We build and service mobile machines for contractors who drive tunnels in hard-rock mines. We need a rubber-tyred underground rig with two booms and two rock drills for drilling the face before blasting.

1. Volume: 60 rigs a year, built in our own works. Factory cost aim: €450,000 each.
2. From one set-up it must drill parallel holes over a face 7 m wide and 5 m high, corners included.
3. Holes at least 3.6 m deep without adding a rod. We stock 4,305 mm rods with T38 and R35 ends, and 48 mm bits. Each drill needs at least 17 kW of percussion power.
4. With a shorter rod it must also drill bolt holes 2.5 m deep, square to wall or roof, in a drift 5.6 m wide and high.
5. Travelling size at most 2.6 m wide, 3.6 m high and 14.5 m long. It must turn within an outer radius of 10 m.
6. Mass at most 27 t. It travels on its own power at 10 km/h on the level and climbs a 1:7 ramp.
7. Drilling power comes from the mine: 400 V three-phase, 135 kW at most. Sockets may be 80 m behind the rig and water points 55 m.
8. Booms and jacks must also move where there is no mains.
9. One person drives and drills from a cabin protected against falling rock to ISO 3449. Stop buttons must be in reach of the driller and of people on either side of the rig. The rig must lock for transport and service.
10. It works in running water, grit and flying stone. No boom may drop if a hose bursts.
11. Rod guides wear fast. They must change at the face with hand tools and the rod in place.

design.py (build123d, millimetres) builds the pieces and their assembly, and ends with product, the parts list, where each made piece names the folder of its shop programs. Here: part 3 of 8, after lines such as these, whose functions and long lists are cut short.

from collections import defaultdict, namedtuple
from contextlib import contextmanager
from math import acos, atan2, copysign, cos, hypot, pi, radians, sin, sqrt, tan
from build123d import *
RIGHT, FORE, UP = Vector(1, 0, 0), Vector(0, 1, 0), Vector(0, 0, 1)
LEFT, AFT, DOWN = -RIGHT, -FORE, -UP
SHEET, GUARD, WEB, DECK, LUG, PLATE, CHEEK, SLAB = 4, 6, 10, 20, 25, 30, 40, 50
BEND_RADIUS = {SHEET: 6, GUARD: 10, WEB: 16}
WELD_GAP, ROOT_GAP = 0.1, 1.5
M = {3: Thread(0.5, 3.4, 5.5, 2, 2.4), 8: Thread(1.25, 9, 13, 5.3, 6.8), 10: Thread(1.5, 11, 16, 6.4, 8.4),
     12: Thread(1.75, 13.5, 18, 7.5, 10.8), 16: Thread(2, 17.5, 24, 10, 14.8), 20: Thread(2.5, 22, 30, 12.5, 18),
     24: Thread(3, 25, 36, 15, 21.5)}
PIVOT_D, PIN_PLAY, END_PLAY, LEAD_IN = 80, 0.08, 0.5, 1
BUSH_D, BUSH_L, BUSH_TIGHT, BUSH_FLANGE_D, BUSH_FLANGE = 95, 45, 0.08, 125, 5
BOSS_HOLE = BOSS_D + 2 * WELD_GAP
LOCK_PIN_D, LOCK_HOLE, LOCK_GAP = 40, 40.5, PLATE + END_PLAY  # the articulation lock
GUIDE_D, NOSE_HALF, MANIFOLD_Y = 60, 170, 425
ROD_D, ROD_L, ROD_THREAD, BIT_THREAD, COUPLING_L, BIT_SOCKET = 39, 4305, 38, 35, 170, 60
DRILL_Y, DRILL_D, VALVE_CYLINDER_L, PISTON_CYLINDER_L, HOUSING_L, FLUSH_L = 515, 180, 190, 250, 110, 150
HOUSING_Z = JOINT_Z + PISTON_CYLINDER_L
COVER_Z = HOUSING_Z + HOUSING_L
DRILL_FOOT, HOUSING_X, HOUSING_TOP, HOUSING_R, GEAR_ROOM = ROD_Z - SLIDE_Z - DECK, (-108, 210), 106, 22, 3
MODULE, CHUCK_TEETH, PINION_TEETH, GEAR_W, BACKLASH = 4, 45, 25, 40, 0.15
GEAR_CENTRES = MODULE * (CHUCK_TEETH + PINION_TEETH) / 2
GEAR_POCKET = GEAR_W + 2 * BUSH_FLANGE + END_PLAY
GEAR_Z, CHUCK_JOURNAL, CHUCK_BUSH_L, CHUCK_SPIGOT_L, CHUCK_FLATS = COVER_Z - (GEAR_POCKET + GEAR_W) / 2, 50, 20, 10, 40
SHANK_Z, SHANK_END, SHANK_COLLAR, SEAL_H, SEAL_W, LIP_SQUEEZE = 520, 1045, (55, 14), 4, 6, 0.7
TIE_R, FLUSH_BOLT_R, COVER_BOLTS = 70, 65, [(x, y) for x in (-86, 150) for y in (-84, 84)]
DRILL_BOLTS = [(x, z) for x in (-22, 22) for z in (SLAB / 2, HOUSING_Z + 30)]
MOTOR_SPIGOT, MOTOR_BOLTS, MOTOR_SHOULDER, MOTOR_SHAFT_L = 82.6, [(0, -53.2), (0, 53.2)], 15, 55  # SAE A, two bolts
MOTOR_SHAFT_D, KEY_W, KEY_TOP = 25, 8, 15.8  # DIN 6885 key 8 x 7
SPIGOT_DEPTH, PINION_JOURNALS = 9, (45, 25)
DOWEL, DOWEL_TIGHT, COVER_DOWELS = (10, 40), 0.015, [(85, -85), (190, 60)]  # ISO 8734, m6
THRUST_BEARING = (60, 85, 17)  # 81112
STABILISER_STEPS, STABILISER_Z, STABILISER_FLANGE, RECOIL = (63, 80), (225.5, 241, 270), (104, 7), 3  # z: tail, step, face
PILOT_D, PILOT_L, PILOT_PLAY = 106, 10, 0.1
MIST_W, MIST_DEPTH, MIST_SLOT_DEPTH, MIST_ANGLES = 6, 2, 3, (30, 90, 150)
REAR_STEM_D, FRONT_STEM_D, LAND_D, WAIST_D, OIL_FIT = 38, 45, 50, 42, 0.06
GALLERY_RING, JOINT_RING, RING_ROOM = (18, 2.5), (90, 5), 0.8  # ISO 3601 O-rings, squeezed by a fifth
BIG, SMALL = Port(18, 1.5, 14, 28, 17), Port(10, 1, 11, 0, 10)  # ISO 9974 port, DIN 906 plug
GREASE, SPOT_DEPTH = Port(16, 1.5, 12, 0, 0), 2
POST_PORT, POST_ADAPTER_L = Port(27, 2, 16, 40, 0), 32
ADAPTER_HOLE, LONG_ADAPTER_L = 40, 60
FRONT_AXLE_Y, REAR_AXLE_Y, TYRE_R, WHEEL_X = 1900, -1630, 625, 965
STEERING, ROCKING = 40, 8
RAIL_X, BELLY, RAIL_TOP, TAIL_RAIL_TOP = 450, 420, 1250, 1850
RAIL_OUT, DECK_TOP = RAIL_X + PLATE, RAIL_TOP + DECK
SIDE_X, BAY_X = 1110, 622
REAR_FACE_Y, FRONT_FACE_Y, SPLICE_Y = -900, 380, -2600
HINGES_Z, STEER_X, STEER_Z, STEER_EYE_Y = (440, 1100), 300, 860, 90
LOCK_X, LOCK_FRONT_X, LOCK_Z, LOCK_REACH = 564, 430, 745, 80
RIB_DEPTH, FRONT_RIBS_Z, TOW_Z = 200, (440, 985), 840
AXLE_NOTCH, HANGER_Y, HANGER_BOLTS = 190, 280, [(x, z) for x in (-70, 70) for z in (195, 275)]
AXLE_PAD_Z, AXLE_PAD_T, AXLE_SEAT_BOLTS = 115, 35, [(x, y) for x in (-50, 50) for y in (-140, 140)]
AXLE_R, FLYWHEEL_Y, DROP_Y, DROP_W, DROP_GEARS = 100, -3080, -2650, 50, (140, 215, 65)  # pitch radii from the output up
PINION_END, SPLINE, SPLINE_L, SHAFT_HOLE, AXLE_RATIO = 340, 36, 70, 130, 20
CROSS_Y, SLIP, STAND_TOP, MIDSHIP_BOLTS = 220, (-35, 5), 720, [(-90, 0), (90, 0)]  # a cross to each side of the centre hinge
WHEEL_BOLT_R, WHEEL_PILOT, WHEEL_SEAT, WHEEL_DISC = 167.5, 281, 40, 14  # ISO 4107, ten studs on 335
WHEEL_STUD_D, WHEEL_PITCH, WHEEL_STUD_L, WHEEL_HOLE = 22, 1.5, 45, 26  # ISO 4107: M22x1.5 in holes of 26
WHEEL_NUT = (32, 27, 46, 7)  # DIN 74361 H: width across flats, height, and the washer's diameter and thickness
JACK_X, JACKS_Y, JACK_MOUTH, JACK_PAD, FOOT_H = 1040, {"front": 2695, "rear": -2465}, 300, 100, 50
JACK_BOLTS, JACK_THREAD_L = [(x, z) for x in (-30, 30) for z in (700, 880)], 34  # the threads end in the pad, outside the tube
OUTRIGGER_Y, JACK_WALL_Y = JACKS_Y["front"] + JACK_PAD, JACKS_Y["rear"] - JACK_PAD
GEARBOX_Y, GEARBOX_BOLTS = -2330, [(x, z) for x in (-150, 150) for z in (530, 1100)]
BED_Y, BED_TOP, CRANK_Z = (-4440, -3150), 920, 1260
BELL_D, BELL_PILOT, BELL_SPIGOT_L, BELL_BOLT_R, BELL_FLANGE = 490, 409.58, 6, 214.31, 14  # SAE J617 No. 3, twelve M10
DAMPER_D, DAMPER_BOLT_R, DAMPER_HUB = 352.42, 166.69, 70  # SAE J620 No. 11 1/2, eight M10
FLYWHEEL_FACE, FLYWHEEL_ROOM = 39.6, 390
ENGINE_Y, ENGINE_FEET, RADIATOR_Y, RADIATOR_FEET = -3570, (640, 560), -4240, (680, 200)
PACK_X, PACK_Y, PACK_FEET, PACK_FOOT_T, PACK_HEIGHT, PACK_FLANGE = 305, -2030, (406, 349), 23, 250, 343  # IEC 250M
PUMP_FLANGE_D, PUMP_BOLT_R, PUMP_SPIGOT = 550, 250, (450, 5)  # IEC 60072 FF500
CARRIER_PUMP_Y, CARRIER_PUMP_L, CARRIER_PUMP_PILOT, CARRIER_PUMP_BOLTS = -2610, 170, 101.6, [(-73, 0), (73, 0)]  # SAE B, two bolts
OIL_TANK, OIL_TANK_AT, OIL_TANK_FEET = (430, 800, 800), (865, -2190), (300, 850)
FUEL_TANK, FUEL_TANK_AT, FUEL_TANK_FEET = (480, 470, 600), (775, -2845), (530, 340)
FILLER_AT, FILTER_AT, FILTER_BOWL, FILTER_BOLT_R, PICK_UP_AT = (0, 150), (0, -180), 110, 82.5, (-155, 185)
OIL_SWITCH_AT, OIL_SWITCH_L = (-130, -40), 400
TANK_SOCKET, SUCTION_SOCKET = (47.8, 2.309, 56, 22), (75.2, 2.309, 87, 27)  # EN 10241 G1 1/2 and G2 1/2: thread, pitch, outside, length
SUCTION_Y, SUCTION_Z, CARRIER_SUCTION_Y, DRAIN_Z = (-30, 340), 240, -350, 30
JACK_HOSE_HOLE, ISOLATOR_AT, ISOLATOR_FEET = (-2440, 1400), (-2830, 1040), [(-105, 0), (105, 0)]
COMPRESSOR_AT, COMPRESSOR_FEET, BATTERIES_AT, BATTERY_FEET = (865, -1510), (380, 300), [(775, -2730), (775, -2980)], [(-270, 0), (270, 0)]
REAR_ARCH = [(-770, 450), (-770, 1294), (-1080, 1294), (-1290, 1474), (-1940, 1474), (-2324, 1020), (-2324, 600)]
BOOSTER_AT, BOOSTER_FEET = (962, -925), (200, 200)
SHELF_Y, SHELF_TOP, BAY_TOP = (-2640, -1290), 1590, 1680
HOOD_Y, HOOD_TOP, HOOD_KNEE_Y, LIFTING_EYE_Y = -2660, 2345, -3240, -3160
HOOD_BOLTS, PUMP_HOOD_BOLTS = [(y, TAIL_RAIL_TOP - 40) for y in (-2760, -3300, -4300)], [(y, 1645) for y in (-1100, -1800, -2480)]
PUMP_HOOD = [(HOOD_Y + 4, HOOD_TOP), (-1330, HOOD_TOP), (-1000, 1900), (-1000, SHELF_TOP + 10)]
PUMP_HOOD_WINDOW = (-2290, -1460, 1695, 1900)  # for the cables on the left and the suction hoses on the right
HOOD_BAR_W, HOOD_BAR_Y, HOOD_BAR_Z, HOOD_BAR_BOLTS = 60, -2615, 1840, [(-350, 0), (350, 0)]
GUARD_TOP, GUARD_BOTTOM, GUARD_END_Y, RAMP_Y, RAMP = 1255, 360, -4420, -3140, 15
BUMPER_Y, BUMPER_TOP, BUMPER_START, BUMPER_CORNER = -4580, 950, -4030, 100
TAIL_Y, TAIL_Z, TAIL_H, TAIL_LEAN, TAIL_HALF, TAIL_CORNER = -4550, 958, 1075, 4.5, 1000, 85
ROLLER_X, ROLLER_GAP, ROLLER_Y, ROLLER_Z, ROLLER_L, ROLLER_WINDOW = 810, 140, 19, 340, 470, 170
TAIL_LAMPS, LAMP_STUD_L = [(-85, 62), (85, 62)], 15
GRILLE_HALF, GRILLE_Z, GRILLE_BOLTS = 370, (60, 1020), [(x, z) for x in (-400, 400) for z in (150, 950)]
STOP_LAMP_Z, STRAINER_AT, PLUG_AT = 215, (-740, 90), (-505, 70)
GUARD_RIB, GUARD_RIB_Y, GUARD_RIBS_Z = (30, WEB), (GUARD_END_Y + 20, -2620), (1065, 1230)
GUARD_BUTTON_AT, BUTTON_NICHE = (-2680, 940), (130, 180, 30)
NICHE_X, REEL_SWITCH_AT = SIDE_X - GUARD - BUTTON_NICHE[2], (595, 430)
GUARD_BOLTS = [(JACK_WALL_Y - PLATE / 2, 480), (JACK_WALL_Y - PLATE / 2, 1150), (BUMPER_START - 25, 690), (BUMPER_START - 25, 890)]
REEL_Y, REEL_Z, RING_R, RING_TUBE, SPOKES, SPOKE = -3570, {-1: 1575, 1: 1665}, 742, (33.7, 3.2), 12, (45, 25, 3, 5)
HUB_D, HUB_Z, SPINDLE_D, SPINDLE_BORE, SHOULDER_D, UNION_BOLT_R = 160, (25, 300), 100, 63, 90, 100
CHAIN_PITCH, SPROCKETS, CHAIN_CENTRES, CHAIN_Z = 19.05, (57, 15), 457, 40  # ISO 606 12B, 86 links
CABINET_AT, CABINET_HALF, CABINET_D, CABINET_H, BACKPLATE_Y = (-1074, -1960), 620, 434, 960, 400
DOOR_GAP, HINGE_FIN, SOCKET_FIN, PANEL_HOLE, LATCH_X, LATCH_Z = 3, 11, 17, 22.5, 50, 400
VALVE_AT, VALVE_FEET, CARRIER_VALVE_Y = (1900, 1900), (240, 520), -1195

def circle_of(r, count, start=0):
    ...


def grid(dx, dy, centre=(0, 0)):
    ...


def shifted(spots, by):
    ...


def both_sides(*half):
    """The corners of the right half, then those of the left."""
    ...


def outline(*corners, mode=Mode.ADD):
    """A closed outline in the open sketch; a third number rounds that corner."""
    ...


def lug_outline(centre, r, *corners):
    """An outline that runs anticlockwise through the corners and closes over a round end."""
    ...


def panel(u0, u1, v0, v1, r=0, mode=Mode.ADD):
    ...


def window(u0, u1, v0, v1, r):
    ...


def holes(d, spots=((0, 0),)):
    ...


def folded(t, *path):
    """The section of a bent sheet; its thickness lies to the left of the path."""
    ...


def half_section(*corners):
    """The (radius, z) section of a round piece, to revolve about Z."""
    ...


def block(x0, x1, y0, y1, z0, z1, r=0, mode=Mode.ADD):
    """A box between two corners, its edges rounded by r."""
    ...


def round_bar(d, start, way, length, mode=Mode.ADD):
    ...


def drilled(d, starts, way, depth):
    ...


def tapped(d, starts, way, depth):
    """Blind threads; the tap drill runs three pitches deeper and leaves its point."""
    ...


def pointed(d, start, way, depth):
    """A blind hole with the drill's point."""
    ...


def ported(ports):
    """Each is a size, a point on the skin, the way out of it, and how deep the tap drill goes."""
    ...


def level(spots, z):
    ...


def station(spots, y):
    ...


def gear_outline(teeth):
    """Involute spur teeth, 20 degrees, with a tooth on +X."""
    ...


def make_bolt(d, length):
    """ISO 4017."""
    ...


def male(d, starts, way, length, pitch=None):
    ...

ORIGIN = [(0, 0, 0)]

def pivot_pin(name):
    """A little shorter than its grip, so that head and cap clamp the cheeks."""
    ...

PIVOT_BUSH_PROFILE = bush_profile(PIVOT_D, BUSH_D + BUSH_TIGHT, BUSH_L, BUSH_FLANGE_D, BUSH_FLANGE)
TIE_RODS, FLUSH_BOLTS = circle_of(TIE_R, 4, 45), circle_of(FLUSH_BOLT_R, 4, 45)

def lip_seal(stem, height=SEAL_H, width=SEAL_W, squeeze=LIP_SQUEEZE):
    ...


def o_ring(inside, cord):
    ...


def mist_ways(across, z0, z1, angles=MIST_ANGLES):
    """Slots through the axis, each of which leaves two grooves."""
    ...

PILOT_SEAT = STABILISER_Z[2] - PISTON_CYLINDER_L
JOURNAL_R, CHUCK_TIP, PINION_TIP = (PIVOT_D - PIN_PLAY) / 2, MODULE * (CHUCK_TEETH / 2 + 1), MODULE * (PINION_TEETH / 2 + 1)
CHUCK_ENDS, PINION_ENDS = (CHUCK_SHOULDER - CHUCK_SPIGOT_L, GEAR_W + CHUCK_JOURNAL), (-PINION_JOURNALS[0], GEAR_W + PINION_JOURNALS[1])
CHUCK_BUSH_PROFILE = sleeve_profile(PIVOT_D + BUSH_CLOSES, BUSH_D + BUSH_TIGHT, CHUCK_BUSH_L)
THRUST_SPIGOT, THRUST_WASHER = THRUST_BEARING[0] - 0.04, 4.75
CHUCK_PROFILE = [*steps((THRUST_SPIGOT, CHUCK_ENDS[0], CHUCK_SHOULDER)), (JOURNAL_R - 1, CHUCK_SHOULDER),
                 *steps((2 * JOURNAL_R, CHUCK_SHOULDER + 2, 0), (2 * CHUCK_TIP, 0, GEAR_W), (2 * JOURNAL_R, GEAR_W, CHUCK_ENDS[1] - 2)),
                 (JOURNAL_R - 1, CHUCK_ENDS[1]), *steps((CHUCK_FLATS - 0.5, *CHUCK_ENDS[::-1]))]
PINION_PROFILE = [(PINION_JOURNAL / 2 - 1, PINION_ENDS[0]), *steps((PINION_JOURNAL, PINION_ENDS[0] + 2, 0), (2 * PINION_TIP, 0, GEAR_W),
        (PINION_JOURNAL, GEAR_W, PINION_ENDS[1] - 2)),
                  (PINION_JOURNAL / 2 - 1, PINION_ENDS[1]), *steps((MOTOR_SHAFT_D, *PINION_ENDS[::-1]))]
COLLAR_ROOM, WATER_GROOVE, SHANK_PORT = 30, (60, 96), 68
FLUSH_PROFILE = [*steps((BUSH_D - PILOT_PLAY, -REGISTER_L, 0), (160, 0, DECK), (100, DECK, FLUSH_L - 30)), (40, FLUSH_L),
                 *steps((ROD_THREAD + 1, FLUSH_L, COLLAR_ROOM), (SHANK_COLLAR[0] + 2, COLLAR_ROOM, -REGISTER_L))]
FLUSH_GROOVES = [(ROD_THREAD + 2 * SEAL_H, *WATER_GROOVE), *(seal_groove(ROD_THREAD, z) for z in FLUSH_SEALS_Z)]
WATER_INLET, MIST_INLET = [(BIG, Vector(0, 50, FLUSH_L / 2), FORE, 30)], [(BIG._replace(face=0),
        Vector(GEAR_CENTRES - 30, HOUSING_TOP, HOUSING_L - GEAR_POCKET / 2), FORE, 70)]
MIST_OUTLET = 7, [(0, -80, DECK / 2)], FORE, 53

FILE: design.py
def make_thrust_rollers():
    bore, outside, height = THRUST_BEARING
    with BuildPart() as part:
        round_bar(outside, (0, 0, height), DOWN, THRUST_WASHER)
        round_bar(outside - 4, (0, 0, height), DOWN, height - THRUST_WASHER)
        drilled(bore, ORIGIN, UP, height)
        mist_ways(outside, THRUST_WASHER, height - THRUST_WASHER, range(0, 180, 30))  # the gaps between the rollers
    return part.part


def make_chuck_bush():
    with BuildPart() as part:
        revolve(half_section(*CHUCK_BUSH_PROFILE), Axis.Z)
        mist_ways(PIVOT_D + 2 * MIST_DEPTH, 0, CHUCK_BUSH_L)
    return part.part


def make_dowel():
    d, length = DOWEL
    with BuildPart() as part:
        Cylinder((d + DOWEL_TIGHT) / 2, length)
        chamfer(part.edges().filter_by(GeomType.CIRCLE), END_PLAY)
    return part.part


def make_lip_seal_38():
    return lip_seal(REAR_STEM_D)


def make_lip_seal_45():
    return lip_seal(FRONT_STEM_D)


def make_lip_seal_63():
    return lip_seal(STABILISER_STEPS[0])


def make_lip_seal_80():
    return lip_seal(STABILISER_STEPS[1])


def make_gallery_ring():
    return o_ring(*GALLERY_RING)


def make_joint_ring():
    return o_ring(*JOINT_RING)


def make_gallery_plug():
    with BuildPart() as part:
        round_bar(SMALL.thread, (0, 0, 0), DOWN, 8)
        with BuildSketch():
            RegularPolygon(2.5, 6, major_radius=False)
        extrude(amount=-4, mode=Mode.SUBTRACT)
    return part.part


def stud_adapter(thread, stud, flats, length, bore):
    """ISO 9974-2; the hose's nut goes on its last 14 mm."""
    with BuildPart() as part:
        with BuildSketch():
            RegularPolygon(flats / 2, 6, major_radius=False)
        extrude(amount=length - 14)
        round_bar(thread, (0, 0, -stud), UP, stud + length)
        drilled(bore, [(0, 0, -stud)], UP, stud + length)
    return part.part


def make_hose_adapter():
    return stud_adapter(BIG.thread, 12, 24, ADAPTER_L, 13)


def make_long_adapter():
    return stud_adapter(BIG.thread, 12, 24, LONG_ADAPTER_L, 13)


def make_post_adapter():
    return stud_adapter(POST_PORT.thread, POST_PORT.depth, 32, POST_ADAPTER_L, 18)


def make_core_plug():
    with BuildPart() as part:
        round_bar(GUIDE_D + 0.1, (0, 0, 0), DOWN, 12)
        drilled(GUIDE_D - 4, ORIGIN, DOWN, 10)
    return part.part


PORT_STUD, ADAPTER_L = male(BIG.thread, ORIGIN, DOWN, 12, BIG.pitch), 26


def make_gear_housing():
    with BuildPart() as part:
        with BuildSketch():
            panel(*HOUSING_X, -DRILL_FOOT, HOUSING_TOP, HOUSING_R)
        extrude(amount=HOUSING_L)
        drilled(2 * (CHUCK_TIP + GEAR_ROOM), [(0, 0, HOUSING_L)], DOWN, GEAR_POCKET)
        drilled(2 * (PINION_TIP + GEAR_ROOM), [(GEAR_CENTRES, 0, HOUSING_L)], DOWN, GEAR_POCKET)
        drilled(BUSH_D, ORIGIN, UP, HOUSING_L)
        drilled(PILOT_D, ORIGIN, UP, PILOT_SEAT)
        for spot in level(COVER_DOWELS, HOUSING_L):
            pointed(DOWEL[0], spot, DOWN, DOWEL[1] / 2)
        drilled(GUIDE_D, [(GEAR_CENTRES, 0, 0)], UP, HOUSING_L)
        drilled(MOTOR_SPIGOT, [(GEAR_CENTRES, 0, 0)], UP, SPIGOT_DEPTH)
        ported(MIST_INLET)
        tapped(16, level(TIE_RODS, 0), UP, 30)
        tapped(12, level(shifted(MOTOR_BOLTS, (GEAR_CENTRES, 0)), 0), UP, 24)
        tapped(12, level(COVER_BOLTS, HOUSING_L), DOWN, 24)
        tapped(16, [(x, -DRILL_FOOT, z - HOUSING_Z) for x, z in DRILL_BOLTS if z > SLAB], FORE, 26)
    return part.part


def make_gear_cover():
    with BuildPart() as part:
        with BuildSketch():
            panel(*HOUSING_X, -HOUSING_TOP, HOUSING_TOP, HOUSING_R)
            holes(BUSH_D)
            holes(GUIDE_D, [(GEAR_CENTRES, 0)])
            holes(M[12].clear, COVER_BOLTS)
            holes(DOWEL[0], COVER_DOWELS)
        extrude(amount=SLAB)
        tapped(12, level(FLUSH_BOLTS, SLAB), DOWN, 24)
    return part.part


def make_chuck_gear():
    with BuildPart() as part:
        revolve(half_section(*((min(r, JOURNAL_R), z) for r, z in CHUCK_PROFILE if r < CHUCK_TIP)), Axis.Z)
        with BuildSketch():
            gear_outline(CHUCK_TEETH)
        extrude(amount=GEAR_W)
        with BuildSketch():
            RegularPolygon(CHUCK_FLATS / 2, 6, major_radius=False)
        extrude(amount=CHUCK_ENDS[1], both=True, mode=Mode.SUBTRACT)
        mist_ways(CHUCK_FLATS + 2 * MIST_DEPTH, *CHUCK_ENDS)
        mist_ways(BUSH_D, CHUCK_ENDS[1] - MIST_SLOT_DEPTH, CHUCK_ENDS[1])
    return part.part


def make_drill_pinion():
    """Runs in two bushes of its own, so that the motor's shaft bears torque only."""
    with BuildPart() as part:
        revolve(half_section(*((r, z) for r, z in PINION_PROFILE if r < PINION_TIP)), Axis.Z)
        with BuildSketch():
            gear_outline(PINION_TEETH)
            holes(MOTOR_SHAFT_D)
        extrude(amount=GEAR_W)
        block(0, KEY_TOP, -KEY_W / 2, KEY_W / 2, *PINION_ENDS, mode=Mode.SUBTRACT)
    return part.part


def make_flushing_head():
    with BuildPart() as part:
        revolve(half_section(*FLUSH_PROFILE), Axis.Z)
        for d, z0, z1 in FLUSH_GROOVES:
            drilled(d, [(0, 0, z0)], UP, z1 - z0)
        drilled(M[12].clear, level(FLUSH_BOLTS, 0), UP, DECK)
        drilled(*MIST_OUTLET)
        ported(WATER_INLET)
    return part.part


def make_accumulator():
    with BuildPart() as part:
        revolve(half_section((0, -12), (BIG.thread / 2, -12), (BIG.thread / 2, 0), (13.5, 0), (13.5, 14), (55, 14, 14), (55, 74, 26), (0, 74)),
                Axis.Z)
    return part.part


def make_tie_bolt():
    return make_bolt(16, HOUSING_Z + 25)


def make_shank_adapter():
    collar_z, port_z = GEAR_Z + CHUCK_ENDS[1], COVER_Z + SLAB + SHANK_PORT
    with BuildPart() as part:
        with BuildSketch(Plane.XY.offset(SHANK_Z)):
            RegularPolygon(CHUCK_FLATS / 2 - 0.1, 6, major_radius=False)
        extrude(amount=collar_z - SHANK_Z)
        round_bar(SHANK_COLLAR[0], (0, 0, collar_z), UP, SHANK_COLLAR[1])
        round_bar(ROD_THREAD, (0, 0, collar_z), UP, SHANK_END - collar_z)
        drilled(13, [(0, 0, SHANK_END)], DOWN, SHANK_END - port_z + 10)
        drilled(9, [(0, 0, port_z)], FORE, ROD_THREAD)
    return part.part

def make_rod_coupling():
    with BuildPart() as part:
        with BuildSketch():
            Circle(27.5)
            holes(ROD_THREAD)
        extrude(amount=COUPLING_L / 2, both=True)
    return part.part


def make_drill_rod():
    back, front = COUPLING_L / 2 + 10, ROD_L - BIT_SOCKET - 10
    with BuildPart() as part:
        revolve(half_section((7, 0), (ROD_THREAD / 2, 0), (ROD_THREAD / 2, back), (ROD_D / 2, back), (ROD_D / 2, front), (BIT_THREAD / 2, front),
                             (BIT_THREAD / 2, ROD_L), (7, ROD_L)), Axis.Z)
    return part.part


def make_button_bit():
    with BuildPart() as part:
        revolve(half_section((3, 0), (BIT_THREAD / 2, 0), (BIT_THREAD / 2, -BIT_SOCKET), (22, -BIT_SOCKET), (22, 10), (24, 26), (22, 30), (3, 30)),
                Axis.Z)
        with Locations(*level(circle_of(15, 6), 29)):
            Sphere(5)
    return part.part


# ---------------------------------------------------------------- rear frame; its plates are drawn from the floor and the centre hinge

def ramp_z(y):
    """The underside of the rising tail."""
    return GUARD_BOTTOM + (RAMP_Y - y) * tan(radians(RAMP))


def tail_y(z):
    """The inner face of the leaning tail panel."""
    return TAIL_Y + GUARD / cos(radians(TAIL_LEAN)) + (z - TAIL_Z) * tan(radians(TAIL_LEAN))


def mirrored(spots):
    return [(side * u, v) for u, v in spots for side in (-1, 1)]


def with_bends(path, r):
    """A folded sheet's path as corners of the plate that closes it."""
    return [path[0], *((*p, r) for p in path[1:-1]), path[-1]]


PACK_BOLTS = mirrored(grid(*PACK_FEET, (PACK_X, PACK_Y)))


def make_rear_rail():
    """The top of the notch stops the axle's rocking."""
    front, notch_top = REAR_FACE_Y - PLATE, TYRE_R + RAIL_OUT * tan(radians(ROCKING)) + AXLE_R / cos(radians(ROCKING))
    with BuildPart() as part:
        with BuildSketch(Plane.YZ):
            outline((front, BELLY), (front, RAIL_TOP), (SPLICE_Y, RAIL_TOP), (SPLICE_Y, BELLY), (REAR_AXLE_Y - AXLE_NOTCH, BELLY),
                    (REAR_AXLE_Y - AXLE_NOTCH, notch_top, 70), (REAR_AXLE_Y + AXLE_NOTCH, notch_top, 70), (REAR_AXLE_Y + AXLE_NOTCH, BELLY))
        extrude(amount=PLATE / 2, both=True)
    return part.part


def tail_rail(side):
    end, motor = BUMPER_Y + BUMPER_CORNER + WEB, (REEL_Y + CHAIN_CENTRES, REEL_Z[side])
    with BuildPart() as part:
        with BuildSketch(Plane.YZ):
            outline((SPLICE_Y, GUARD_BOTTOM), (SPLICE_Y, RAIL_TOP), (HOOD_Y, RAIL_TOP + 60), (HOOD_Y, TAIL_RAIL_TOP),
                    (tail_y(TAIL_RAIL_TOP), TAIL_RAIL_TOP), (tail_y(BUMPER_TOP), BUMPER_TOP), (end, BUMPER_TOP), (end, ramp_z(end)),
                    (RAMP_Y, GUARD_BOTTOM))
            window(-4330, -3800, 1060, 1600, 90)
            holes(SPINDLE_D + 2 * WELD_GAP, [(REEL_Y, REEL_Z[side])])
            holes(MOTOR_SPIGOT + 2, [motor])
            holes(12, shifted(MOTOR_BOLTS, motor))
            holes(10, HOOD_BOLTS + (shifted(ISOLATOR_FEET, ISOLATOR_AT) if side < 0 else []))
        extrude(amount=PLATE / 2, both=True)
    return part.part


def make_left_tail_rail():
    return tail_rail(-1)


def make_right_tail_rail():
    return tail_rail(1)


def make_rear_bulkhead():
    with BuildPart() as part:
        with BuildSketch(Plane.XZ):
            panel(-BAY_X, BAY_X, BELLY - 20, RAIL_TOP)
            holes(SHAFT_HOLE, [(0, TYRE_R)])
        extrude(amount=PLATE)
    return part.part


def make_hinge_tongue():
    end_r, half_base = 135, 330
    with BuildPart() as part:
        with BuildSketch():
            lug_outline((0, 0), end_r, (-half_base, REAR_FACE_Y), (half_base, REAR_FACE_Y))
            holes(BOSS_HOLE)
        extrude(amount=SLAB / 2, both=True)
    return part.part


def make_lock_lug():
    end_r, half_base = 46, 50
    with BuildPart() as part:
        with BuildSketch():
            lug_outline((0, 0), end_r, (-half_base, -LOCK_REACH), (half_base, -LOCK_REACH))
            holes(LOCK_HOLE)
        extrude(amount=DECK / 2, both=True)
    return part.part


def make_lock_bar():
    width = 90
    with BuildPart() as part:
        with BuildSketch():
            SlotCenterToCenter(2 * LOCK_X, width)
            holes(LOCK_HOLE, mirrored([(LOCK_X, 0)]))
        extrude(amount=PLATE)
    return part.part


def make_lock_pin():
    return pivot_pin("Lock pin")


def make_bearing_stand():
    """On the lower tongue, for the drive line's rear midship bearing."""
    with BuildPart() as part:
        with BuildSketch(Plane.XZ):
            outline(*both_sides((170, HINGES_Z[0] + SLAB / 2), (120, STAND_TOP, 40)))
            holes(SHAFT_HOLE, [(0, TYRE_R)])
            holes(16, shifted(MIDSHIP_BOLTS, (0, TYRE_R)))
        extrude(amount=PLATE)
    return part.part


def make_frame_rib():
    """Lies behind a hinge or the tow lugs, and takes their pull to the rails."""
    with BuildPart() as part:
        with BuildSketch():
            panel(-RAIL_X, RAIL_X, 0, RIB_DEPTH)
        extrude(amount=CHEEK / 2, both=True)
    return part.part


def make_axle_cross_plate():
    with BuildPart() as part:
        with BuildSketch(Plane.XZ):
            panel(-RAIL_X, RAIL_X, 140, RAIL_TOP - TYRE_R)
            holes(M[20].clear, HANGER_BOLTS)
        extrude(amount=PLATE / 2, both=True)
    return part.part


# A nipple in the hanger's side feeds the groove in the bush's bore; a wiper at each end keeps grit out and lets old grease pass
HANGER_HALF, WIPER_RING, WIPER_RINGS_Z = 108, (PIVOT_D + 2 * SEAL_H, SEAL_W), (-1, 35)
HANGER_GREASE = [(GREASE, Vector(HANGER_HALF, 0, 0), RIGHT, HANGER_HALF - PIVOT_D / 2)]
AXLE_BUSH_GROOVES = [(PIVOT_D + 4, SLAB / 2 - 4, SLAB / 2 + 4), *((WIPER_RING[0], z - END_PLAY, z + WIPER_RING[1] + END_PLAY) for z in WIPER_RINGS_Z)]
AXLE_BUSH_INLET = 6, [(BUSH_D / 2 + BUSH_TIGHT, 0, SLAB / 2)], LEFT, 10


def make_axle_bush():
    with BuildPart() as part:
        revolve(half_section(*PIVOT_BUSH_PROFILE), Axis.Z)
        for d, z0, z1 in AXLE_BUSH_GROOVES:
            drilled(d, [(0, 0, z0)], UP, z1 - z0)
        drilled(*AXLE_BUSH_INLET)
    return part.part


def make_axle_hanger():
    half, top = HANGER_HALF, 320
    with BuildPart() as part:
        with BuildSketch(Plane.XZ):
            outline(*both_sides((half, -half, 70), (half, top, 10)))
            holes(BUSH_D)
            holes(20, HANGER_BOLTS)
        extrude(amount=SLAB / 2, both=True)
        ported(HANGER_GREASE)
    return part.part


def make_transmission_plate():
    with BuildPart() as part:
        with BuildSketch(Plane.XZ):
            panel(-RAIL_X, RAIL_X, BELLY, RAIL_TOP)
            holes(SHAFT_HOLE, [(0, TYRE_R)])
            holes(M[20].clear, GEARBOX_BOLTS)
        extrude(amount=-PLATE)
    return part.part


def make_rear_deck():
    with BuildPart() as part:
        with BuildSketch():
            panel(-BAY_X, BAY_X, JACK_WALL_Y + 5, REAR_FACE_Y)
            holes(20, PACK_BOLTS)
            holes(12, grid(*VALVE_FEET, (0, CARRIER_VALVE_Y)))
            holes(70, [(0, REAR_AXLE_Y)])  # brake hose
            window(-100, 100, CARRIER_PUMP_Y, GEARBOX_Y - DECK, 20)
            with Locations(*mirrored([(PACK_X, PACK_Y + PACK_FLANGE)])):
                RectangleRounded(260, 80, 15, mode=Mode.SUBTRACT)
        extrude(amount=DECK)
    return part.part


def make_engine_bed():
    with BuildPart() as part:
        with BuildSketch():
            panel(-RAIL_X, RAIL_X, *BED_Y)
            window(-200, 200, ENGINE_Y - 300, ENGINE_Y + 300, 60)
            holes(16, grid(*ENGINE_FEET, (0, ENGINE_Y)))
            holes(12, grid(*RADIATOR_FEET, (0, RADIATOR_Y)))
            x, y, _ = EXHAUST.from_local_coords(EXHAUST_PATH[-1])
            holes(100, [(x, ENGINE_Y + y)])
        extrude(amount=-DECK)
    return part.part


def make_jack_wall():
    top, edge, shoulder = 1400, SIDE_X - GUARD, GUARD_TOP - 20
    with BuildPart() as part:
        with BuildSketch(Plane.XZ):
            outline((RAIL_OUT, GUARD_BOTTOM), (edge, GUARD_BOTTOM), (edge, shoulder), (edge - 45, shoulder), (edge - 45, top, 20), (RAIL_OUT, top))
            holes(M[20].clear, shifted(JACK_BOLTS, (JACK_X, 0)))
        extrude(amount=PLATE / 2, both=True)
        tapped(10, [(edge, 0, z) for _, z in GUARD_BOLTS[:2]], LEFT, 18)
    return part.part


def make_lifting_eye():
    height, end_r, bore = 570, 65, 60
    with BuildPart() as part:
        with BuildSketch(Plane.YZ):
            lug_outline((0, height), end_r, (-end_r, 0), (end_r, 0))
            holes(bore, [(0, height)])
        extrude(amount=LUG / 2, both=True)
    return part.part


def make_bay_side():
    with BuildPart() as part:
        with BuildSketch(Plane.YZ):
            panel(JACK_WALL_Y + 5, PUMP_HOOD[-1][0] - 5, DECK_TOP, BAY_TOP)
            holes(10, PUMP_HOOD_BOLTS)
            holes(80, [JACK_HOSE_HOLE])
        extrude(amount=WEB / 2, both=True)
    return part.part


def make_rear_mudguard():
    (dx, dy), ledge, tail = BOOSTER_FEET, REAR_ARCH[1][1], 780
    with BuildPart() as part:
        with BuildSketch(Plane.YZ):
            folded(GUARD, (REAR_ARCH[-1][0], tail), *reversed(REAR_ARCH[:-1]))
        extrude(amount=MUDGUARD_W / 2, both=True)
        drilled(M[10].clear, [(x, BOOSTER_AT[1] + y, ledge) for x in (-dx, 0, dx) for y in (-dy / 2, dy / 2)], UP, GUARD)
    return part.part


MUDGUARD_W = 2 * (BOOSTER_AT[0] - BOOSTER_FEET[0] / 2 - BAY_X)
ARCH_T = SIDE_X - BAY_X - MUDGUARD_W


def make_wheel_arch():
    jack_gap, lip = JACKS_Y["rear"] + 80, 25
    with BuildPart() as part:
        with BuildSketch(Plane.YZ):
            outline(*REAR_ARCH[:4], (SHELF_Y[1], SHELF_TOP), (SHELF_Y[0], SHELF_TOP), (SHELF_Y[0], 1420), (jack_gap, 1420, 20),
                    (jack_gap, REAR_ARCH[-1][1]), *((y + lip, z - lip * (z > 600)) for y, z in REAR_ARCH[:3:-1]),
                    (REAR_ARCH[3][0] - lip, REAR_ARCH[3][1] - lip), (-1070, 1250), (-985, 950), (-985, REAR_ARCH[0][1]))
        extrude(amount=ARCH_T / 2, both=True)
    return part.part


def make_cabinet_shelf():
    with BuildPart() as part:
        with BuildSketch():
            panel(-BAY_X - MUDGUARD_W, -BAY_X, *SHELF_Y)
            holes(10, [(CABINET_AT[0] + y, CABINET_AT[1] - x) for x, y in CABINET_FEET])
        extrude(amount=-WEB)
    return part.part


def make_tank_shelf():
    with BuildPart() as part:
        with BuildSketch():
            panel(BAY_X, BAY_X + MUDGUARD_W, *SHELF_Y)
            holes(10, grid(*OIL_TANK_FEET, OIL_TANK_AT) + grid(*COMPRESSOR_FEET, COMPRESSOR_AT))
        extrude(amount=-WEB)
    return part.part


def guard_floor(side, spots):
    end = BUMPER_START + 10
    with BuildPart() as part:
        with BuildSketch(Plane.YZ.offset(side * RAIL_OUT)):
            folded(WEB, (end, ramp_z(end)), (RAMP_Y, GUARD_BOTTOM), (JACK_WALL_Y - PLATE, GUARD_BOTTOM))
        extrude(amount=side * (SIDE_X - GUARD - RAIL_OUT))
        drilled(10, [(side * x, y, GUARD_BOTTOM) for x, y in spots], UP, WEB)
    return part.part


def reel_guard(side):
    """The side below a reel, with its top edge turned in."""
    front, lip, step_y, step_z = JACK_WALL_Y, 45, BUMPER_START - 50, BUMPER_TOP + 25
    with BuildPart() as part:
        with BuildSketch(Plane.XZ.offset(-front)):
            folded(GUARD, *[(0, GUARD_BOTTOM), (0, GUARD_TOP), (-side * lip, GUARD_TOP)][::side])
        extrude(amount=front - GUARD_END_Y)
        with BuildSketch(Plane.YZ):
            outline((RAMP_Y, GUARD_BOTTOM), (step_y, ramp_z(step_y)), (step_y, step_z, 10), (GUARD_END_Y, step_z), (GUARD_END_Y, GUARD_BOTTOM))
            with Locations(GUARD_BUTTON_AT):
                RectangleRounded(*BUTTON_NICHE[:2], 8)
            with Locations(*GUARD_BOLTS):
                Circle(M[10].clear / 2)
        extrude(amount=GUARD, both=True, mode=Mode.SUBTRACT)
    return part.part


def bumper(side):
    x, bottom, knee = side * (SIDE_X - GUARD), ramp_z(BUMPER_START), BUMPER_Y + BUMPER_CORNER + 30
    with BuildPart() as part:
        with BuildSketch(Plane.XY.offset(bottom)):
            folded(WEB, *[(0, BUMPER_Y), (x - side * BUMPER_CORNER, BUMPER_Y), (x, BUMPER_Y + BUMPER_CORNER), (x, BUMPER_START)][::side])
        extrude(amount=BUMPER_TOP - bottom)
        with BuildSketch(Plane.YZ):
            outline((BUMPER_START, bottom), (knee, ramp_z(knee)), (BUMPER_Y, ramp_z(knee)), (BUMPER_Y, bottom))
        extrude(amount=x, mode=Mode.SUBTRACT)
        drilled(10, [(x, y, z) for y, z in GUARD_BOLTS[2:]], LEFT * side, WEB)
    return part.part


def make_battery_floor():
    return guard_floor(-1, [spot for at in BATTERIES_AT for spot in shifted(BATTERY_FEET, at)])


def make_fuel_tank_floor():
    return guard_floor(1, grid(*FUEL_TANK_FEET, FUEL_TANK_AT))


def make_left_reel_guard():
    return reel_guard(-1)


def make_right_reel_guard():
    return reel_guard(1)


def make_button_niche():
    """Sets the stop button back from the reel guard's face."""
    width, height, depth = BUTTON_NICHE
    with BuildPart() as part:
        with BuildSketch(Plane.XZ):
            folded(SHEET, *both_sides((width / 2, depth), (width / 2, 0)))
        extrude(amount=height / 2 + WEB, both=True)
        drilled(PANEL_HOLE, ORIGIN, DOWN, SHEET)
    return part.part


def make_guard_rib():
    height, t = GUARD_RIB
    with BuildPart() as part:
        block(-t / 2, t / 2, *GUARD_RIB_Y, -height / 2, height / 2)
    return part.part


def make_left_bumper():
    return bumper(-1)


def make_right_bumper():
    return bumper(1)


def make_bumper_top():
    half, corner = SIDE_X - GUARD - WEB, BUMPER_CORNER - WEB * (1 - tan(pi / 8))
    with BuildPart() as part:
        with BuildSketch():
            outline(*both_sides((half - corner, 0, BEND_RADIUS[WEB]), (half - 10, corner - 10), (half - 10, BUMPER_CORNER - 3)))
        extrude(amount=-WEB)
    return part.part


def make_tow_lug():
    reach, end_r, half_base, bore = 85, 70, 260, 60
    with BuildPart() as part:
        with BuildSketch():
            lug_outline((0, -reach), end_r, (half_base, 0), (-half_base, 0))
            holes(bore, [(0, -reach)])
        extrude(amount=DECK / 2, both=True)
    return part.part


TAIL_PLAN = [(-TAIL_HALF - TAIL_CORNER, TAIL_CORNER), (-TAIL_HALF, 0), (TAIL_HALF, 0), (TAIL_HALF + TAIL_CORNER, TAIL_CORNER)]
ROLLERS = [(side * ROLLER_GAP / 2, ROLLER_Y) for side in (-1, 1)]
TAIL_STUDS = [*mirrored([(ROLLER_X, STOP_LAMP_Z), REEL_SWITCH_AT]), STRAINER_AT, PLUG_AT]


def make_tail_panel():
    with BuildPart() as part:
        with BuildSketch():
            folded(GUARD, *TAIL_PLAN)
        extrude(amount=TAIL_H)
        with BuildSketch(Plane.XZ):
            for x in (-ROLLER_X, ROLLER_X):
                panel(x - ROLLER_WINDOW, x + ROLLER_WINDOW, ROLLER_Z - GUARD, ROLLER_Z + ROLLER_L + GUARD)
                panel(x - ROLLER_WINDOW, x + ROLLER_WINDOW, ROLLER_Z + ROLLER_L + 30, TAIL_H - 90, 15)
            panel(30 - GRILLE_HALF, GRILLE_HALF - 30, GRILLE_Z[0] + 40, GRILLE_Z[1] - 40, 30)
        extrude(amount=-GUARD, mode=Mode.SUBTRACT)
        drilled(M[10].clear, station(GRILLE_BOLTS + TAIL_STUDS, 0), FORE, GUARD)
    return part.part


def make_tail_ledge():
    with BuildPart() as part:
        with BuildSketch():
            outline(*TAIL_PLAN)
        extrude(amount=GUARD)
    return part.part


def make_roller_shelf():
    with BuildPart() as part:
        with BuildSketch():
            panel(-ROLLER_WINDOW, ROLLER_WINDOW, ROLLER_Y - 35, 80, 12)
            holes(M[10].clear, ROLLERS + TAIL_LAMPS)
        extrude(amount=GUARD)
    return part.part


def make_tail_grille():
    depth, flange, columns, rows, pitch, slot = 55, 55, 8, 11, (82, 68), (36, 42)
    with BuildPart() as part:
        with BuildSketch(Plane.XY.offset(GRILLE_Z[0])):
            folded(SHEET, *both_sides((GRILLE_HALF + flange, 0), (GRILLE_HALF, 0), (GRILLE_HALF - 30, -depth)))
        extrude(amount=GRILLE_Z[1] - GRILLE_Z[0])
        with BuildSketch(Plane.XZ.offset(depth)):
            with Locations((0, 485)), GridLocations(*pitch, columns, rows):
                RectangleRounded(*slot, 8)
            panel(-270, 270, 895, 955, 12)
        extrude(amount=SHEET, mode=Mode.SUBTRACT)
        drilled(M[10].clear, station(GRILLE_BOLTS, 0), AFT, SHEET)
    return part.part


def make_roller_axle():
    with BuildPart() as part:
        revolve(half_section((0, 0), (15, 0), (15, 8), (10, 8), (10, ROLLER_L - 8), (15, ROLLER_L - 8), (15, ROLLER_L), (0, ROLLER_L)), Axis.Z)
        drilled(10, [(0, 0, 0), (0, 0, ROLLER_L - 20)], UP, 20)
    return part.part


def make_guide_roller():
    with BuildPart() as part:
        revolve(half_section((10.05, 8.1), (34, 8.1, 4), (34, ROLLER_L - 8.1, 4), (10.05, ROLLER_L - 8.1)), Axis.Z)
    return part.part


HOOD_END = (tail_y(TAIL_Z + TAIL_H) + TAIL_CORNER + 4, TAIL_Z + TAIL_H)
ENGINE_HOOD = [HOOD_END, (HOOD_KNEE_Y, HOOD_TOP), (HOOD_Y, HOOD_TOP)]
HOOD_BAR_SEATS = [Plane((0, HOOD_BAR_Y, HOOD_TOP), RIGHT, UP), Plane((0, PUMP_HOOD[-1][0], HOOD_BAR_Z), RIGHT, FORE)]


def make_engine_hood_top():
    with BuildPart() as part:
        with BuildSketch(Plane.YZ):
            folded(SHEET, *ENGINE_HOOD)
        extrude(amount=RAIL_OUT + WEB, both=True)
        with BuildSketch(Plane.XY.offset(HOOD_TOP)), Locations(*mirrored([(RAIL_X + PLATE / 2, LIFTING_EYE_Y)])):
            RectangleRounded(PLATE + 4, 140, 4)
        extrude(amount=SHEET, mode=Mode.SUBTRACT)
    return part.part


def make_engine_hood_side():
    bottom = TAIL_RAIL_TOP - 80
    with BuildPart() as part:
        with BuildSketch(Plane.YZ):
            outline(*with_bends(ENGINE_HOOD, BEND_RADIUS[SHEET]), (HOOD_Y, bottom), (HOOD_END[0], bottom))
            holes(M[10].clear, HOOD_BOLTS)
        extrude(amount=SHEET / 2, both=True)
    return part.part


def make_pump_hood_top():
    with BuildPart() as part:
        with BuildSketch(Plane.YZ):
            folded(SHEET, *PUMP_HOOD)
        extrude(amount=BAY_X + SHEET, both=True)
        for seat in HOOD_BAR_SEATS:
            drilled(M[10].clear, [seat.from_local_coords(spot) for spot in HOOD_BAR_BOLTS], seat.z_dir, SHEET)
    return part.part


def make_pump_hood_bar():
    """Joins the two sides, which stay with the cables in them when the top is taken off."""
    with BuildPart() as part:
        with BuildSketch():
            Rectangle(2 * BAY_X, HOOD_BAR_W)
            holes(10, HOOD_BAR_BOLTS)
        extrude(amount=-WEB)
    return part.part


def make_pump_hood_side():
    with BuildPart() as part:
        with BuildSketch(Plane.YZ):
            outline(*with_bends(PUMP_HOOD, BEND_RADIUS[SHEET]), (PUMP_HOOD[0][0], PUMP_HOOD[-1][1]))
            window(*PUMP_HOOD_WINDOW, 20)
            holes(90, [(OIL_TANK_AT[1] + CARRIER_SUCTION_Y, SHELF_TOP + GUARD + SUCTION_Z)])
            holes(M[10].clear, PUMP_HOOD_BOLTS)
        extrude(amount=SHEET / 2, both=True)
    return part.part


# ---------------------------------------------------------------- tanks

TANK_HOLE, FILTER_BOLTS = 42, circle_of(FILTER_BOLT_R, 4, 45)
Outlet = namedtuple("Outlet", "socket hole at out")
SUCTION_OUTLETS = [*(Outlet("Suction socket", 68, (OIL_TANK[0] / 2, -y, SUCTION_Z), RIGHT) for y in SUCTION_Y),
                   Outlet("Tank socket", TANK_HOLE, (OIL_TANK[0] / 2, -CARRIER_SUCTION_Y, SUCTION_Z), RIGHT)]
OIL_DRAIN = Outlet("Tank socket", TANK_HOLE, (0, -OIL_TANK[1] / 2, DRAIN_Z), AFT)


def tank_wall(size, outlets=()):
    """Two of these, each bent once, close the four sides."""
    x, y = size[0] / 2, size[1] / 2
    with BuildPart() as part:
        with BuildSketch():
            folded(SHEET, (-x, -y), (x, -y), (x, y - SHEET))
        extrude(amount=size[2])
        for outlet in outlets:
            drilled(outlet.hole, [outlet.at], -outlet.out, SHEET)
    return part.part


def tank_base(size, feet):
    with BuildPart() as part:
        with BuildSketch():
            RectangleRounded(*(max(wall + 16, bolts + 36) for wall, bolts in zip(size, feet)), 8)
            holes(M[10].clear, grid(*feet))
        extrude(amount=GUARD)
    return part.part


def tank_lid(size, *ports):
    with BuildPart() as part:
        with BuildSketch():
            RectangleRounded(size[0] + 10, size[1] + 10, 6)
            for d, spots in ((TANK_HOLE, [FILLER_AT]), *ports):
                holes(d, spots)
        extrude(amount=WEB)
    return part.part


def make_oil_tank_outer_wall():
    return tank_wall(OIL_TANK, [OIL_DRAIN])


def make_oil_tank_inner_wall():
    return tank_wall(OIL_TANK, SUCTION_OUTLETS)


def make_oil_tank_base():
    return tank_base(OIL_TANK, OIL_TANK_FEET)


def make_oil_tank_lid():
    return tank_lid(OIL_TANK, (FILTER_BOWL + 2, [FILTER_AT]), (10, shifted(FILTER_BOLTS, FILTER_AT)), (TANK_HOLE, [OIL_SWITCH_AT]))


def make_fuel_tank_wall():
    return tank_wall(FUEL_TANK)


def make_fuel_tank_base():
    return tank_base(FUEL_TANK, FUEL_TANK_FEET)


def make_fuel_tank_lid():
    return tank_lid(FUEL_TANK, (10, [PICK_UP_AT]))


def half_socket(size):
    thread, _, outside, length = size
    with BuildPart() as part:
        round_bar(outside, (0, 0, 0), UP, length)
        drilled(thread, ORIGIN, UP, length)
    return part.part


def make_tank_socket():
    return half_socket(TANK_SOCKET)


def make_suction_socket():
    return half_socket(SUCTION_SOCKET)


SOCKET_STUD = male(TANK_SOCKET[0], ORIGIN, DOWN, 18, TANK_SOCKET[1])


def make_filler_breather():
    with BuildPart() as part:
        revolve(half_section((0, -18), (TANK_SOCKET[0] / 2, -18), (TANK_SOCKET[0] / 2, 0), (42, 0), (42, 40, 10), (0, 40)), Axis.Z)
    return part.part


def make_oil_switch():
    """A float on a stem, with a thermostat in its tip; the float passes through the socket."""
    with BuildPart() as part:
        with BuildSketch():
            RegularPolygon(27.5, 6, major_radius=False)
        extrude(amount=12)
        round_bar(30, (0, 0, 0), UP, 50)
        round_bar(TANK_SOCKET[0], (0, 0, 0), DOWN, 18)
        round_bar(12, (0, 0, 0), DOWN, OIL_SWITCH_L)
        round_bar(35, (0, 0, 60 - OIL_SWITCH_L), UP, 40)
    return part.part


def make_drain_plug():
    with BuildPart() as part:
        with BuildSketch():
            RegularPolygon(15, 6, major_radius=False)
        extrude(amount=17)
        round_bar(55, (0, 0, 0), UP, 5)
        round_bar(TANK_SOCKET[0], (0, 0, 0), DOWN, 18)
    return part.part


def make_fuel_dip_pipe():
    with BuildPart() as part:
        with BuildSketch():
            RegularPolygon(8.5, 6, major_radius=False)
        extrude(amount=12)
        round_bar(10, (0, 0, 0), DOWN, WEB)
        round_bar(8, (0, 0, 0), DOWN, FUEL_TANK[2] - 20)
        drilled(6, [(0, 0, 12)], DOWN, FUEL_TANK[2])
    return part.part


def make_return_filter():
    bowl, flange = FILTER_BOWL / 2, FILTER_BOLT_R + 15
    with BuildPart() as part:
        revolve(half_section((0, -350), (bowl, -350, 15), (bowl, 0), (flange, 0), (flange, WEB), (62, WEB), (62, 110, 15), (0, 110)), Axis.Z)
        drilled(M[10].clear, level(FILTER_BOLTS, 0), UP, WEB)
    return part.part


# ---------------------------------------------------------------- drive line and power packs

WHEEL_BOLTS = circle_of(WHEEL_BOLT_R, 10)
PUMP_BOLTS = circle_of(PUMP_BOLT_R, 8, 22.5)
AXLE_BOLTS = mirrored(shifted(AXLE_SEAT_BOLTS, (RAIL_X + PLATE / 2, 0)))


def feet(spots, bolt, t, margin=25):
    """The base of a bought unit, out to its bolts."""
    x, y = (max(abs(spot[k]) for spot in spots) + margin for k in (0, 1))
    block(-x, x, -y, y, 0, t)
    drilled(M[bolt].clear, level(spots, 0), UP, t)


def spline(start, way, play=0, mode=Mode.ADD):
    plane = Plane(start, x_dir=RIGHT, z_dir=way)
    corners = [plane.from_local_coords(p) for p in circle_of((SPLINE + play) / sqrt(3), 6)]
    add(Solid.extrude(Face(Wire.make_polygon(corners)), way * SPLINE_L), mode=mode)


def axle(rocking):
    end, nose = WHEEL_X + 9.9, HANGER_Y - BUSH_FLANGE - 1.5 * END_PLAY
    with BuildPart() as part:
        with BuildSketch() as half:
            outline(*both_sides((end, 0), (end, 170), (end - 150, 170), (end - 200, AXLE_R), (300, AXLE_R), (130, 200, 80)))
        revolve(half.sketch, Axis.X)
        round_bar(190, (0, -nose, 0), FORE, 2 * nose)
        if rocking:
            round_bar(PIVOT_D - PIN_PLAY, (0, -HANGER_Y - SLAB, 0), FORE, 2 * (HANGER_Y + SLAB))
        else:
            for x in (-RAIL_OUT, RAIL_X):
                block(x - 65, x + PLATE + 65, -175, 175, AXLE_PAD_Z - AXLE_PAD_T, AXLE_PAD_Z)
            drilled(M[20].clear, level(AXLE_BOLTS, AXLE_PAD_Z), DOWN, AXLE_PAD_T)
        drilled(50.1, [(-end, 0, 0)], RIGHT, 2 * end)
        drilled(45.1, [(0, -PINION_END, 0)], FORE, 2 * PINION_END)
        Sphere(40.1, rotation=(90, 0, 0), mode=Mode.SUBTRACT)
        for way in (LEFT, RIGHT):
            drilled(120.1, [way * (WHEEL_X - 100.1)], way, 40.2)
    return part.part


def cardan_end(y, way):
    """A drive shaft's splined yoke and joint."""
    round_bar(70, (0, y, 0), way, 90)
    round_bar(105, Vector(0, y, 0) + way * 85, way, 70)
    spline((0, y, 0), way, 0.1, Mode.SUBTRACT)


def make_front_axle():
    return axle(False)


def make_rear_axle():
    return axle(True)


def make_wheel_hub():
    pilot = WHEEL_PILOT / 2 - 0.2
    with BuildPart() as part:
        revolve(half_section((0, 40.2 - WHEEL_X), (9, 40.2 - WHEEL_X), (25, 33 - WHEEL_X), (25, -100), (60, -100), (60, -60), (25, -60), (25, 10),
                             (195, 10), (195, WHEEL_SEAT), (pilot, WHEEL_SEAT), (pilot, 130, 20), (45, 135), (45, 148, 5), (0, 148)), Axis.Z)
        for spot in level(WHEEL_BOLTS, WHEEL_SEAT):
            round_bar(WHEEL_STUD_D, spot, UP, WHEEL_STUD_L)
    return part.part


def make_axle_pinion():
    with BuildPart() as part:
        round_bar(45, (0, -PINION_END, 0), FORE, 2 * PINION_END)
        Sphere(40, rotation=(90, 0, 0))
        for way in (FORE, AFT):
            spline(way * PINION_END, way)
    return part.part


def make_tyre():
    lugs, groove, depth = 26, 55, 28
    with BuildPart() as part:
        revolve(half_section((305, -130), (345, -130), (450, -162, 120), (TYRE_R, -150, 50), (TYRE_R, 150, 50), (450, 162, 120), (345, 130),
                             (305, 130)), Axis.Z)
        for side in (-1, 1):
            with BuildSketch(*(Plane.XZ.rotated((0, 0, 360 * (k + side / 4) / lugs)).offset(-groove / 2) for k in range(lugs))):
                outline((TYRE_R + 5, side * 12), (TYRE_R + 5, side * 175), (TYRE_R - 110, side * 175), (TYRE_R - depth - 12, side * 110),
                        (TYRE_R - depth + 6, side * 20))
            extrude(amount=groove, mode=Mode.SUBTRACT)
    return part.part


def make_rim():
    pilot, face = WHEEL_PILOT / 2, WHEEL_SEAT + WHEEL_DISC
    with BuildPart() as part:
        revolve(half_section((pilot, WHEEL_SEAT), (215, WHEEL_SEAT), (292, 10), (292, -145), (340, -145), (340, -130), (305, -130), (305, 130),
                             (340, 130), (340, 148, 6), (300, 148, 8), (286, 100), (286, 28), (217, face), (pilot, face)), Axis.Z)
        drilled(WHEEL_HOLE, level(WHEEL_BOLTS, face), DOWN, WHEEL_DISC)
    return part.part


def make_wheel_nut():
    flats, height, washer_d, washer_t = WHEEL_NUT
    with BuildPart() as part:
        with BuildSketch():
            RegularPolygon(flats / 2, 6, major_radius=False)
        extrude(amount=height)
        round_bar(washer_d, (0, 0, 0), UP, washer_t)
        drilled(WHEEL_STUD_D, ORIGIN, UP, height)
    return part.part


def make_rear_drive_shaft():
    length = REAR_AXLE_Y - PINION_END - GEARBOX_Y - 10
    with BuildPart() as part:
        round_bar(65, (0, 0, 0), FORE, length)
        cardan_end(0, FORE)
        cardan_end(length, AFT)
    return part.part


def yoke(way, ears):
    """Round a cross at the origin, with its stem toward way."""
    with BuildSketch(Plane((0, 0, 0), x_dir=way, z_dir=ears)) as section:
        lug_outline((0, 0), 18, (80, -18), (80, 18))
        holes(CROSS_D + 0.1)
    extrude(section.sketch, amount=CROSS_HALF, both=True)
    drilled(120, [ears * (12 - CROSS_HALF)], ears, 2 * CROSS_HALF - 24)


def hinge_shaft(end, way):
    """From its cross, through a midship bearing, to an axle; its spline has end play."""
    length = abs(end) - CROSS_Y - 3
    with BuildPart() as part:
        yoke(way, RIGHT)
        round_bar(65, way * 70, way, length - 70)
        round_bar(MIDSHIP_RACE[0], way * (FRONT_FACE_Y - CROSS_Y - MIDSHIP_RACE[1]), -way, MIDSHIP_RACE[2])
        cardan_end(way.Y * length, -way)
    return part.part


CROSS_D, CROSS_HALF, SLIP_FLATS, SLIP_MOUTH, SLIP_HEAD = 22, 54, 44, 300, (170, 10)
MIDSHIP_RACE = (85, 14, 18)  # diameter, start, width


def make_centre_drive_shaft():
    return hinge_shaft(REAR_AXLE_Y + PINION_END, AFT)


def make_front_drive_shaft():
    return hinge_shaft(FRONT_AXLE_Y - PINION_END, FORE)


def make_midship_bearing():
    d, start, width = MIDSHIP_RACE
    with BuildPart() as part:
        with BuildSketch():
            outline(*both_sides((35, -62), (112, -20, 15), (112, 20, 15), (35, 62)))
            holes(M[16].clear, MIDSHIP_BOLTS)
        extrude(amount=DECK)
        round_bar(120, (0, 0, 0), UP, 45)
        drilled(65.1, ORIGIN, UP, 45)
        drilled(d + 0.1, [(0, 0, start - 0.1)], UP, width + 0.2)
    return part.part


def make_slip_sleeve():
    floor, shoulder = SLIP_HEAD[0] + SLIP[0], sum(SLIP_HEAD) + SLIP[1]
    with BuildPart() as part:
        yoke(FORE, UP)
        round_bar(75, (0, 70, 0), FORE, SLIP_MOUTH - 70)
        drilled(58, [(0, floor, 0)], FORE, shoulder - floor)
        with BuildSketch(Plane.XZ.offset(-SLIP_MOUTH)):
            RegularPolygon((SLIP_FLATS + 0.1) / 2, 6, major_radius=False)
        extrude(amount=SLIP_MOUTH - shoulder, mode=Mode.SUBTRACT)
    return part.part


def make_slip_shaft():
    """Origin at the front cross."""
    head = SLIP_HEAD[0] - 2 * CROSS_Y
    with BuildPart() as part:
        yoke(AFT, UP)
        round_bar(65, (0, -70, 0), AFT, 25)
        with BuildSketch(Plane.XZ.offset(75)):
            RegularPolygon(SLIP_FLATS / 2, 6, major_radius=False)
        extrude(amount=-head - 75)
        round_bar(56, (0, head, 0), FORE, SLIP_HEAD[1])
    return part.part

def make_drive_shaft_cross():
    with BuildPart() as part:
        for way in (RIGHT, UP):
            round_bar(CROSS_D, way * -CROSS_HALF, way, 2 * CROSS_HALF)
            round_bar(CROSS_D + 12, way * (12.05 - CROSS_HALF), way, 2 * CROSS_HALF - 24.1)
        Box(38, 38, 38)
    return part.part


DROP_Z = (TYRE_R, TYRE_R + DROP_GEARS[0] + DROP_GEARS[1], CRANK_Z)


def drop_gear(k, ahead, behind, play=0, mode=Mode.ADD):
    round_bar(2 * DROP_GEARS[k] - 0.2 + 40 * play, (0, DROP_Y + play, DROP_Z[k]), AFT, DROP_W + 2 * play, mode)
    round_bar(45 + play, (0, ahead + play, DROP_Z[k]), AFT, ahead - behind + 2 * play, mode)


DROP_SHAFTS = [(GEARBOX_Y + 10, DROP_Y - 70), (DROP_Y + 40, DROP_Y - 70), (CARRIER_PUMP_Y - SPIGOT_DEPTH, FLYWHEEL_Y)]
CARRIER_PUMP_FLANGE, CARRIER_PUMP_THREADS = 12, [Vector(x, CARRIER_PUMP_Y, CRANK_Z + z) for x, z in CARRIER_PUMP_BOLTS]


BELL_BOLTS, DAMPER_BOLTS = circle_of(BELL_BOLT_R, 12, 15), circle_of(DAMPER_BOLT_R, 8, 22.5)
BELL_THREADS = station(shifted(BELL_BOLTS, (0, CRANK_Z - BED_TOP)), FLYWHEEL_Y - ENGINE_Y)
DAMPER_THREADS = station(DAMPER_BOLTS, -FLYWHEEL_FACE)


def make_transmission():
    with BuildPart() as part:
        block(-235, 235, GEARBOX_Y - 400, GEARBOX_Y, 465, 1200, 20)
        block(-255, 255, GEARBOX_Y - 570, CARRIER_PUMP_Y, 960, 1550, 30)
        bell = (0, FLYWHEEL_Y, CRANK_Z)
        round_bar(FLYWHEEL_ROOM, bell, FORE, 190)
        round_bar(BELL_D, bell, FORE, BELL_FLANGE)
        round_bar(BELL_PILOT - 0.08, bell, AFT, BELL_SPIGOT_L)
        drilled(FLYWHEEL_ROOM, [bell], AFT, BELL_SPIGOT_L)
        drilled(M[10].clear, station(shifted(BELL_BOLTS, (0, CRANK_Z)), FLYWHEEL_Y), FORE, BELL_FLANGE)
        drilled(20, station(GEARBOX_BOLTS, GEARBOX_Y), AFT, 38)
        drilled(CARRIER_PUMP_PILOT, [(0, CARRIER_PUMP_Y, CRANK_Z)], AFT, SPIGOT_DEPTH)
        drilled(12, CARRIER_PUMP_THREADS, AFT, 24)
        for k, ends in enumerate(DROP_SHAFTS):
            drop_gear(k, *ends, 0.1, Mode.SUBTRACT)
    return part.part


def make_transmission_output():
    with BuildPart() as part:
        drop_gear(0, *DROP_SHAFTS[0])
        spline((0, DROP_SHAFTS[0][0], TYRE_R), FORE)
    return part.part


def make_transmission_idler():
    with BuildPart() as part:
        drop_gear(1, *DROP_SHAFTS[1])
    return part.part


def make_transmission_input():
    with BuildPart() as part:
        drop_gear(2, *DROP_SHAFTS[2])
        spline((0, FLYWHEEL_Y, CRANK_Z), AFT)
        spline((0, DROP_SHAFTS[2][0], CRANK_Z), FORE)
    return part.part


CARRIER_PUMP_ROTOR = [(55, 1 - SPIGOT_DEPTH, 100), (80, 80, 60)]  # diameter, start, length


def make_carrier_pump():
    """On the transmission's power take-off, which turns with the crankshaft."""
    with BuildPart() as part:
        with BuildSketch():
            outline(*both_sides((50, -55), (88, -15, 10), (88, 15, 10), (50, 55)))
            holes(M[12].clear, CARRIER_PUMP_BOLTS)
        extrude(amount=CARRIER_PUMP_FLANGE)
        block(-52, 52, -52, 52, 1, CARRIER_PUMP_L, 10)
        round_bar(CARRIER_PUMP_PILOT - PIN_PLAY, (0, 0, 0), DOWN, SPIGOT_DEPTH - 1)
        for d, start, length in CARRIER_PUMP_ROTOR:
            drilled(d, [(0, 0, start)], UP, length)
    return part.part


def make_carrier_pump_rotor():
    with BuildPart() as part:
        for d, start, length in CARRIER_PUMP_ROTOR:
            round_bar(d - 0.1, (0, 0, start + 0.1), UP, length - 0.2)
        spline((0, 0, 1 - SPIGOT_DEPTH), UP, 0.1, Mode.SUBTRACT)
    return part.part


def make_engine_flywheel():
    rim = (0, 5 - FLYWHEEL_FACE, 0)
    with BuildPart() as part:
        round_bar(380, rim, AFT, 40)
        round_bar(90, rim, AFT, 215)
        round_bar(120, (0, -180, 0), AFT, 20)  # the crankshaft's thrust collar
        drilled(DAMPER_D, [rim], AFT, 5)
        drilled(DAMPER_HUB + 4, [rim], AFT, 38)
        drilled(10, DAMPER_THREADS, AFT, 25)
    return part.part


def make_flexible_coupling():
    face = (0, -FLYWHEEL_FACE, 0)
    with BuildPart() as part:
        round_bar(DAMPER_D - 0.08, face, FORE, WEB)
        round_bar(290, face, FORE, 32)
        round_bar(DAMPER_HUB, (0, 0, 0), AFT, SPLINE_L)
        drilled(M[10].clear, DAMPER_THREADS, FORE, WEB)
        spline((0, 0, 0), AFT, 0.1, Mode.SUBTRACT)
    return part.part
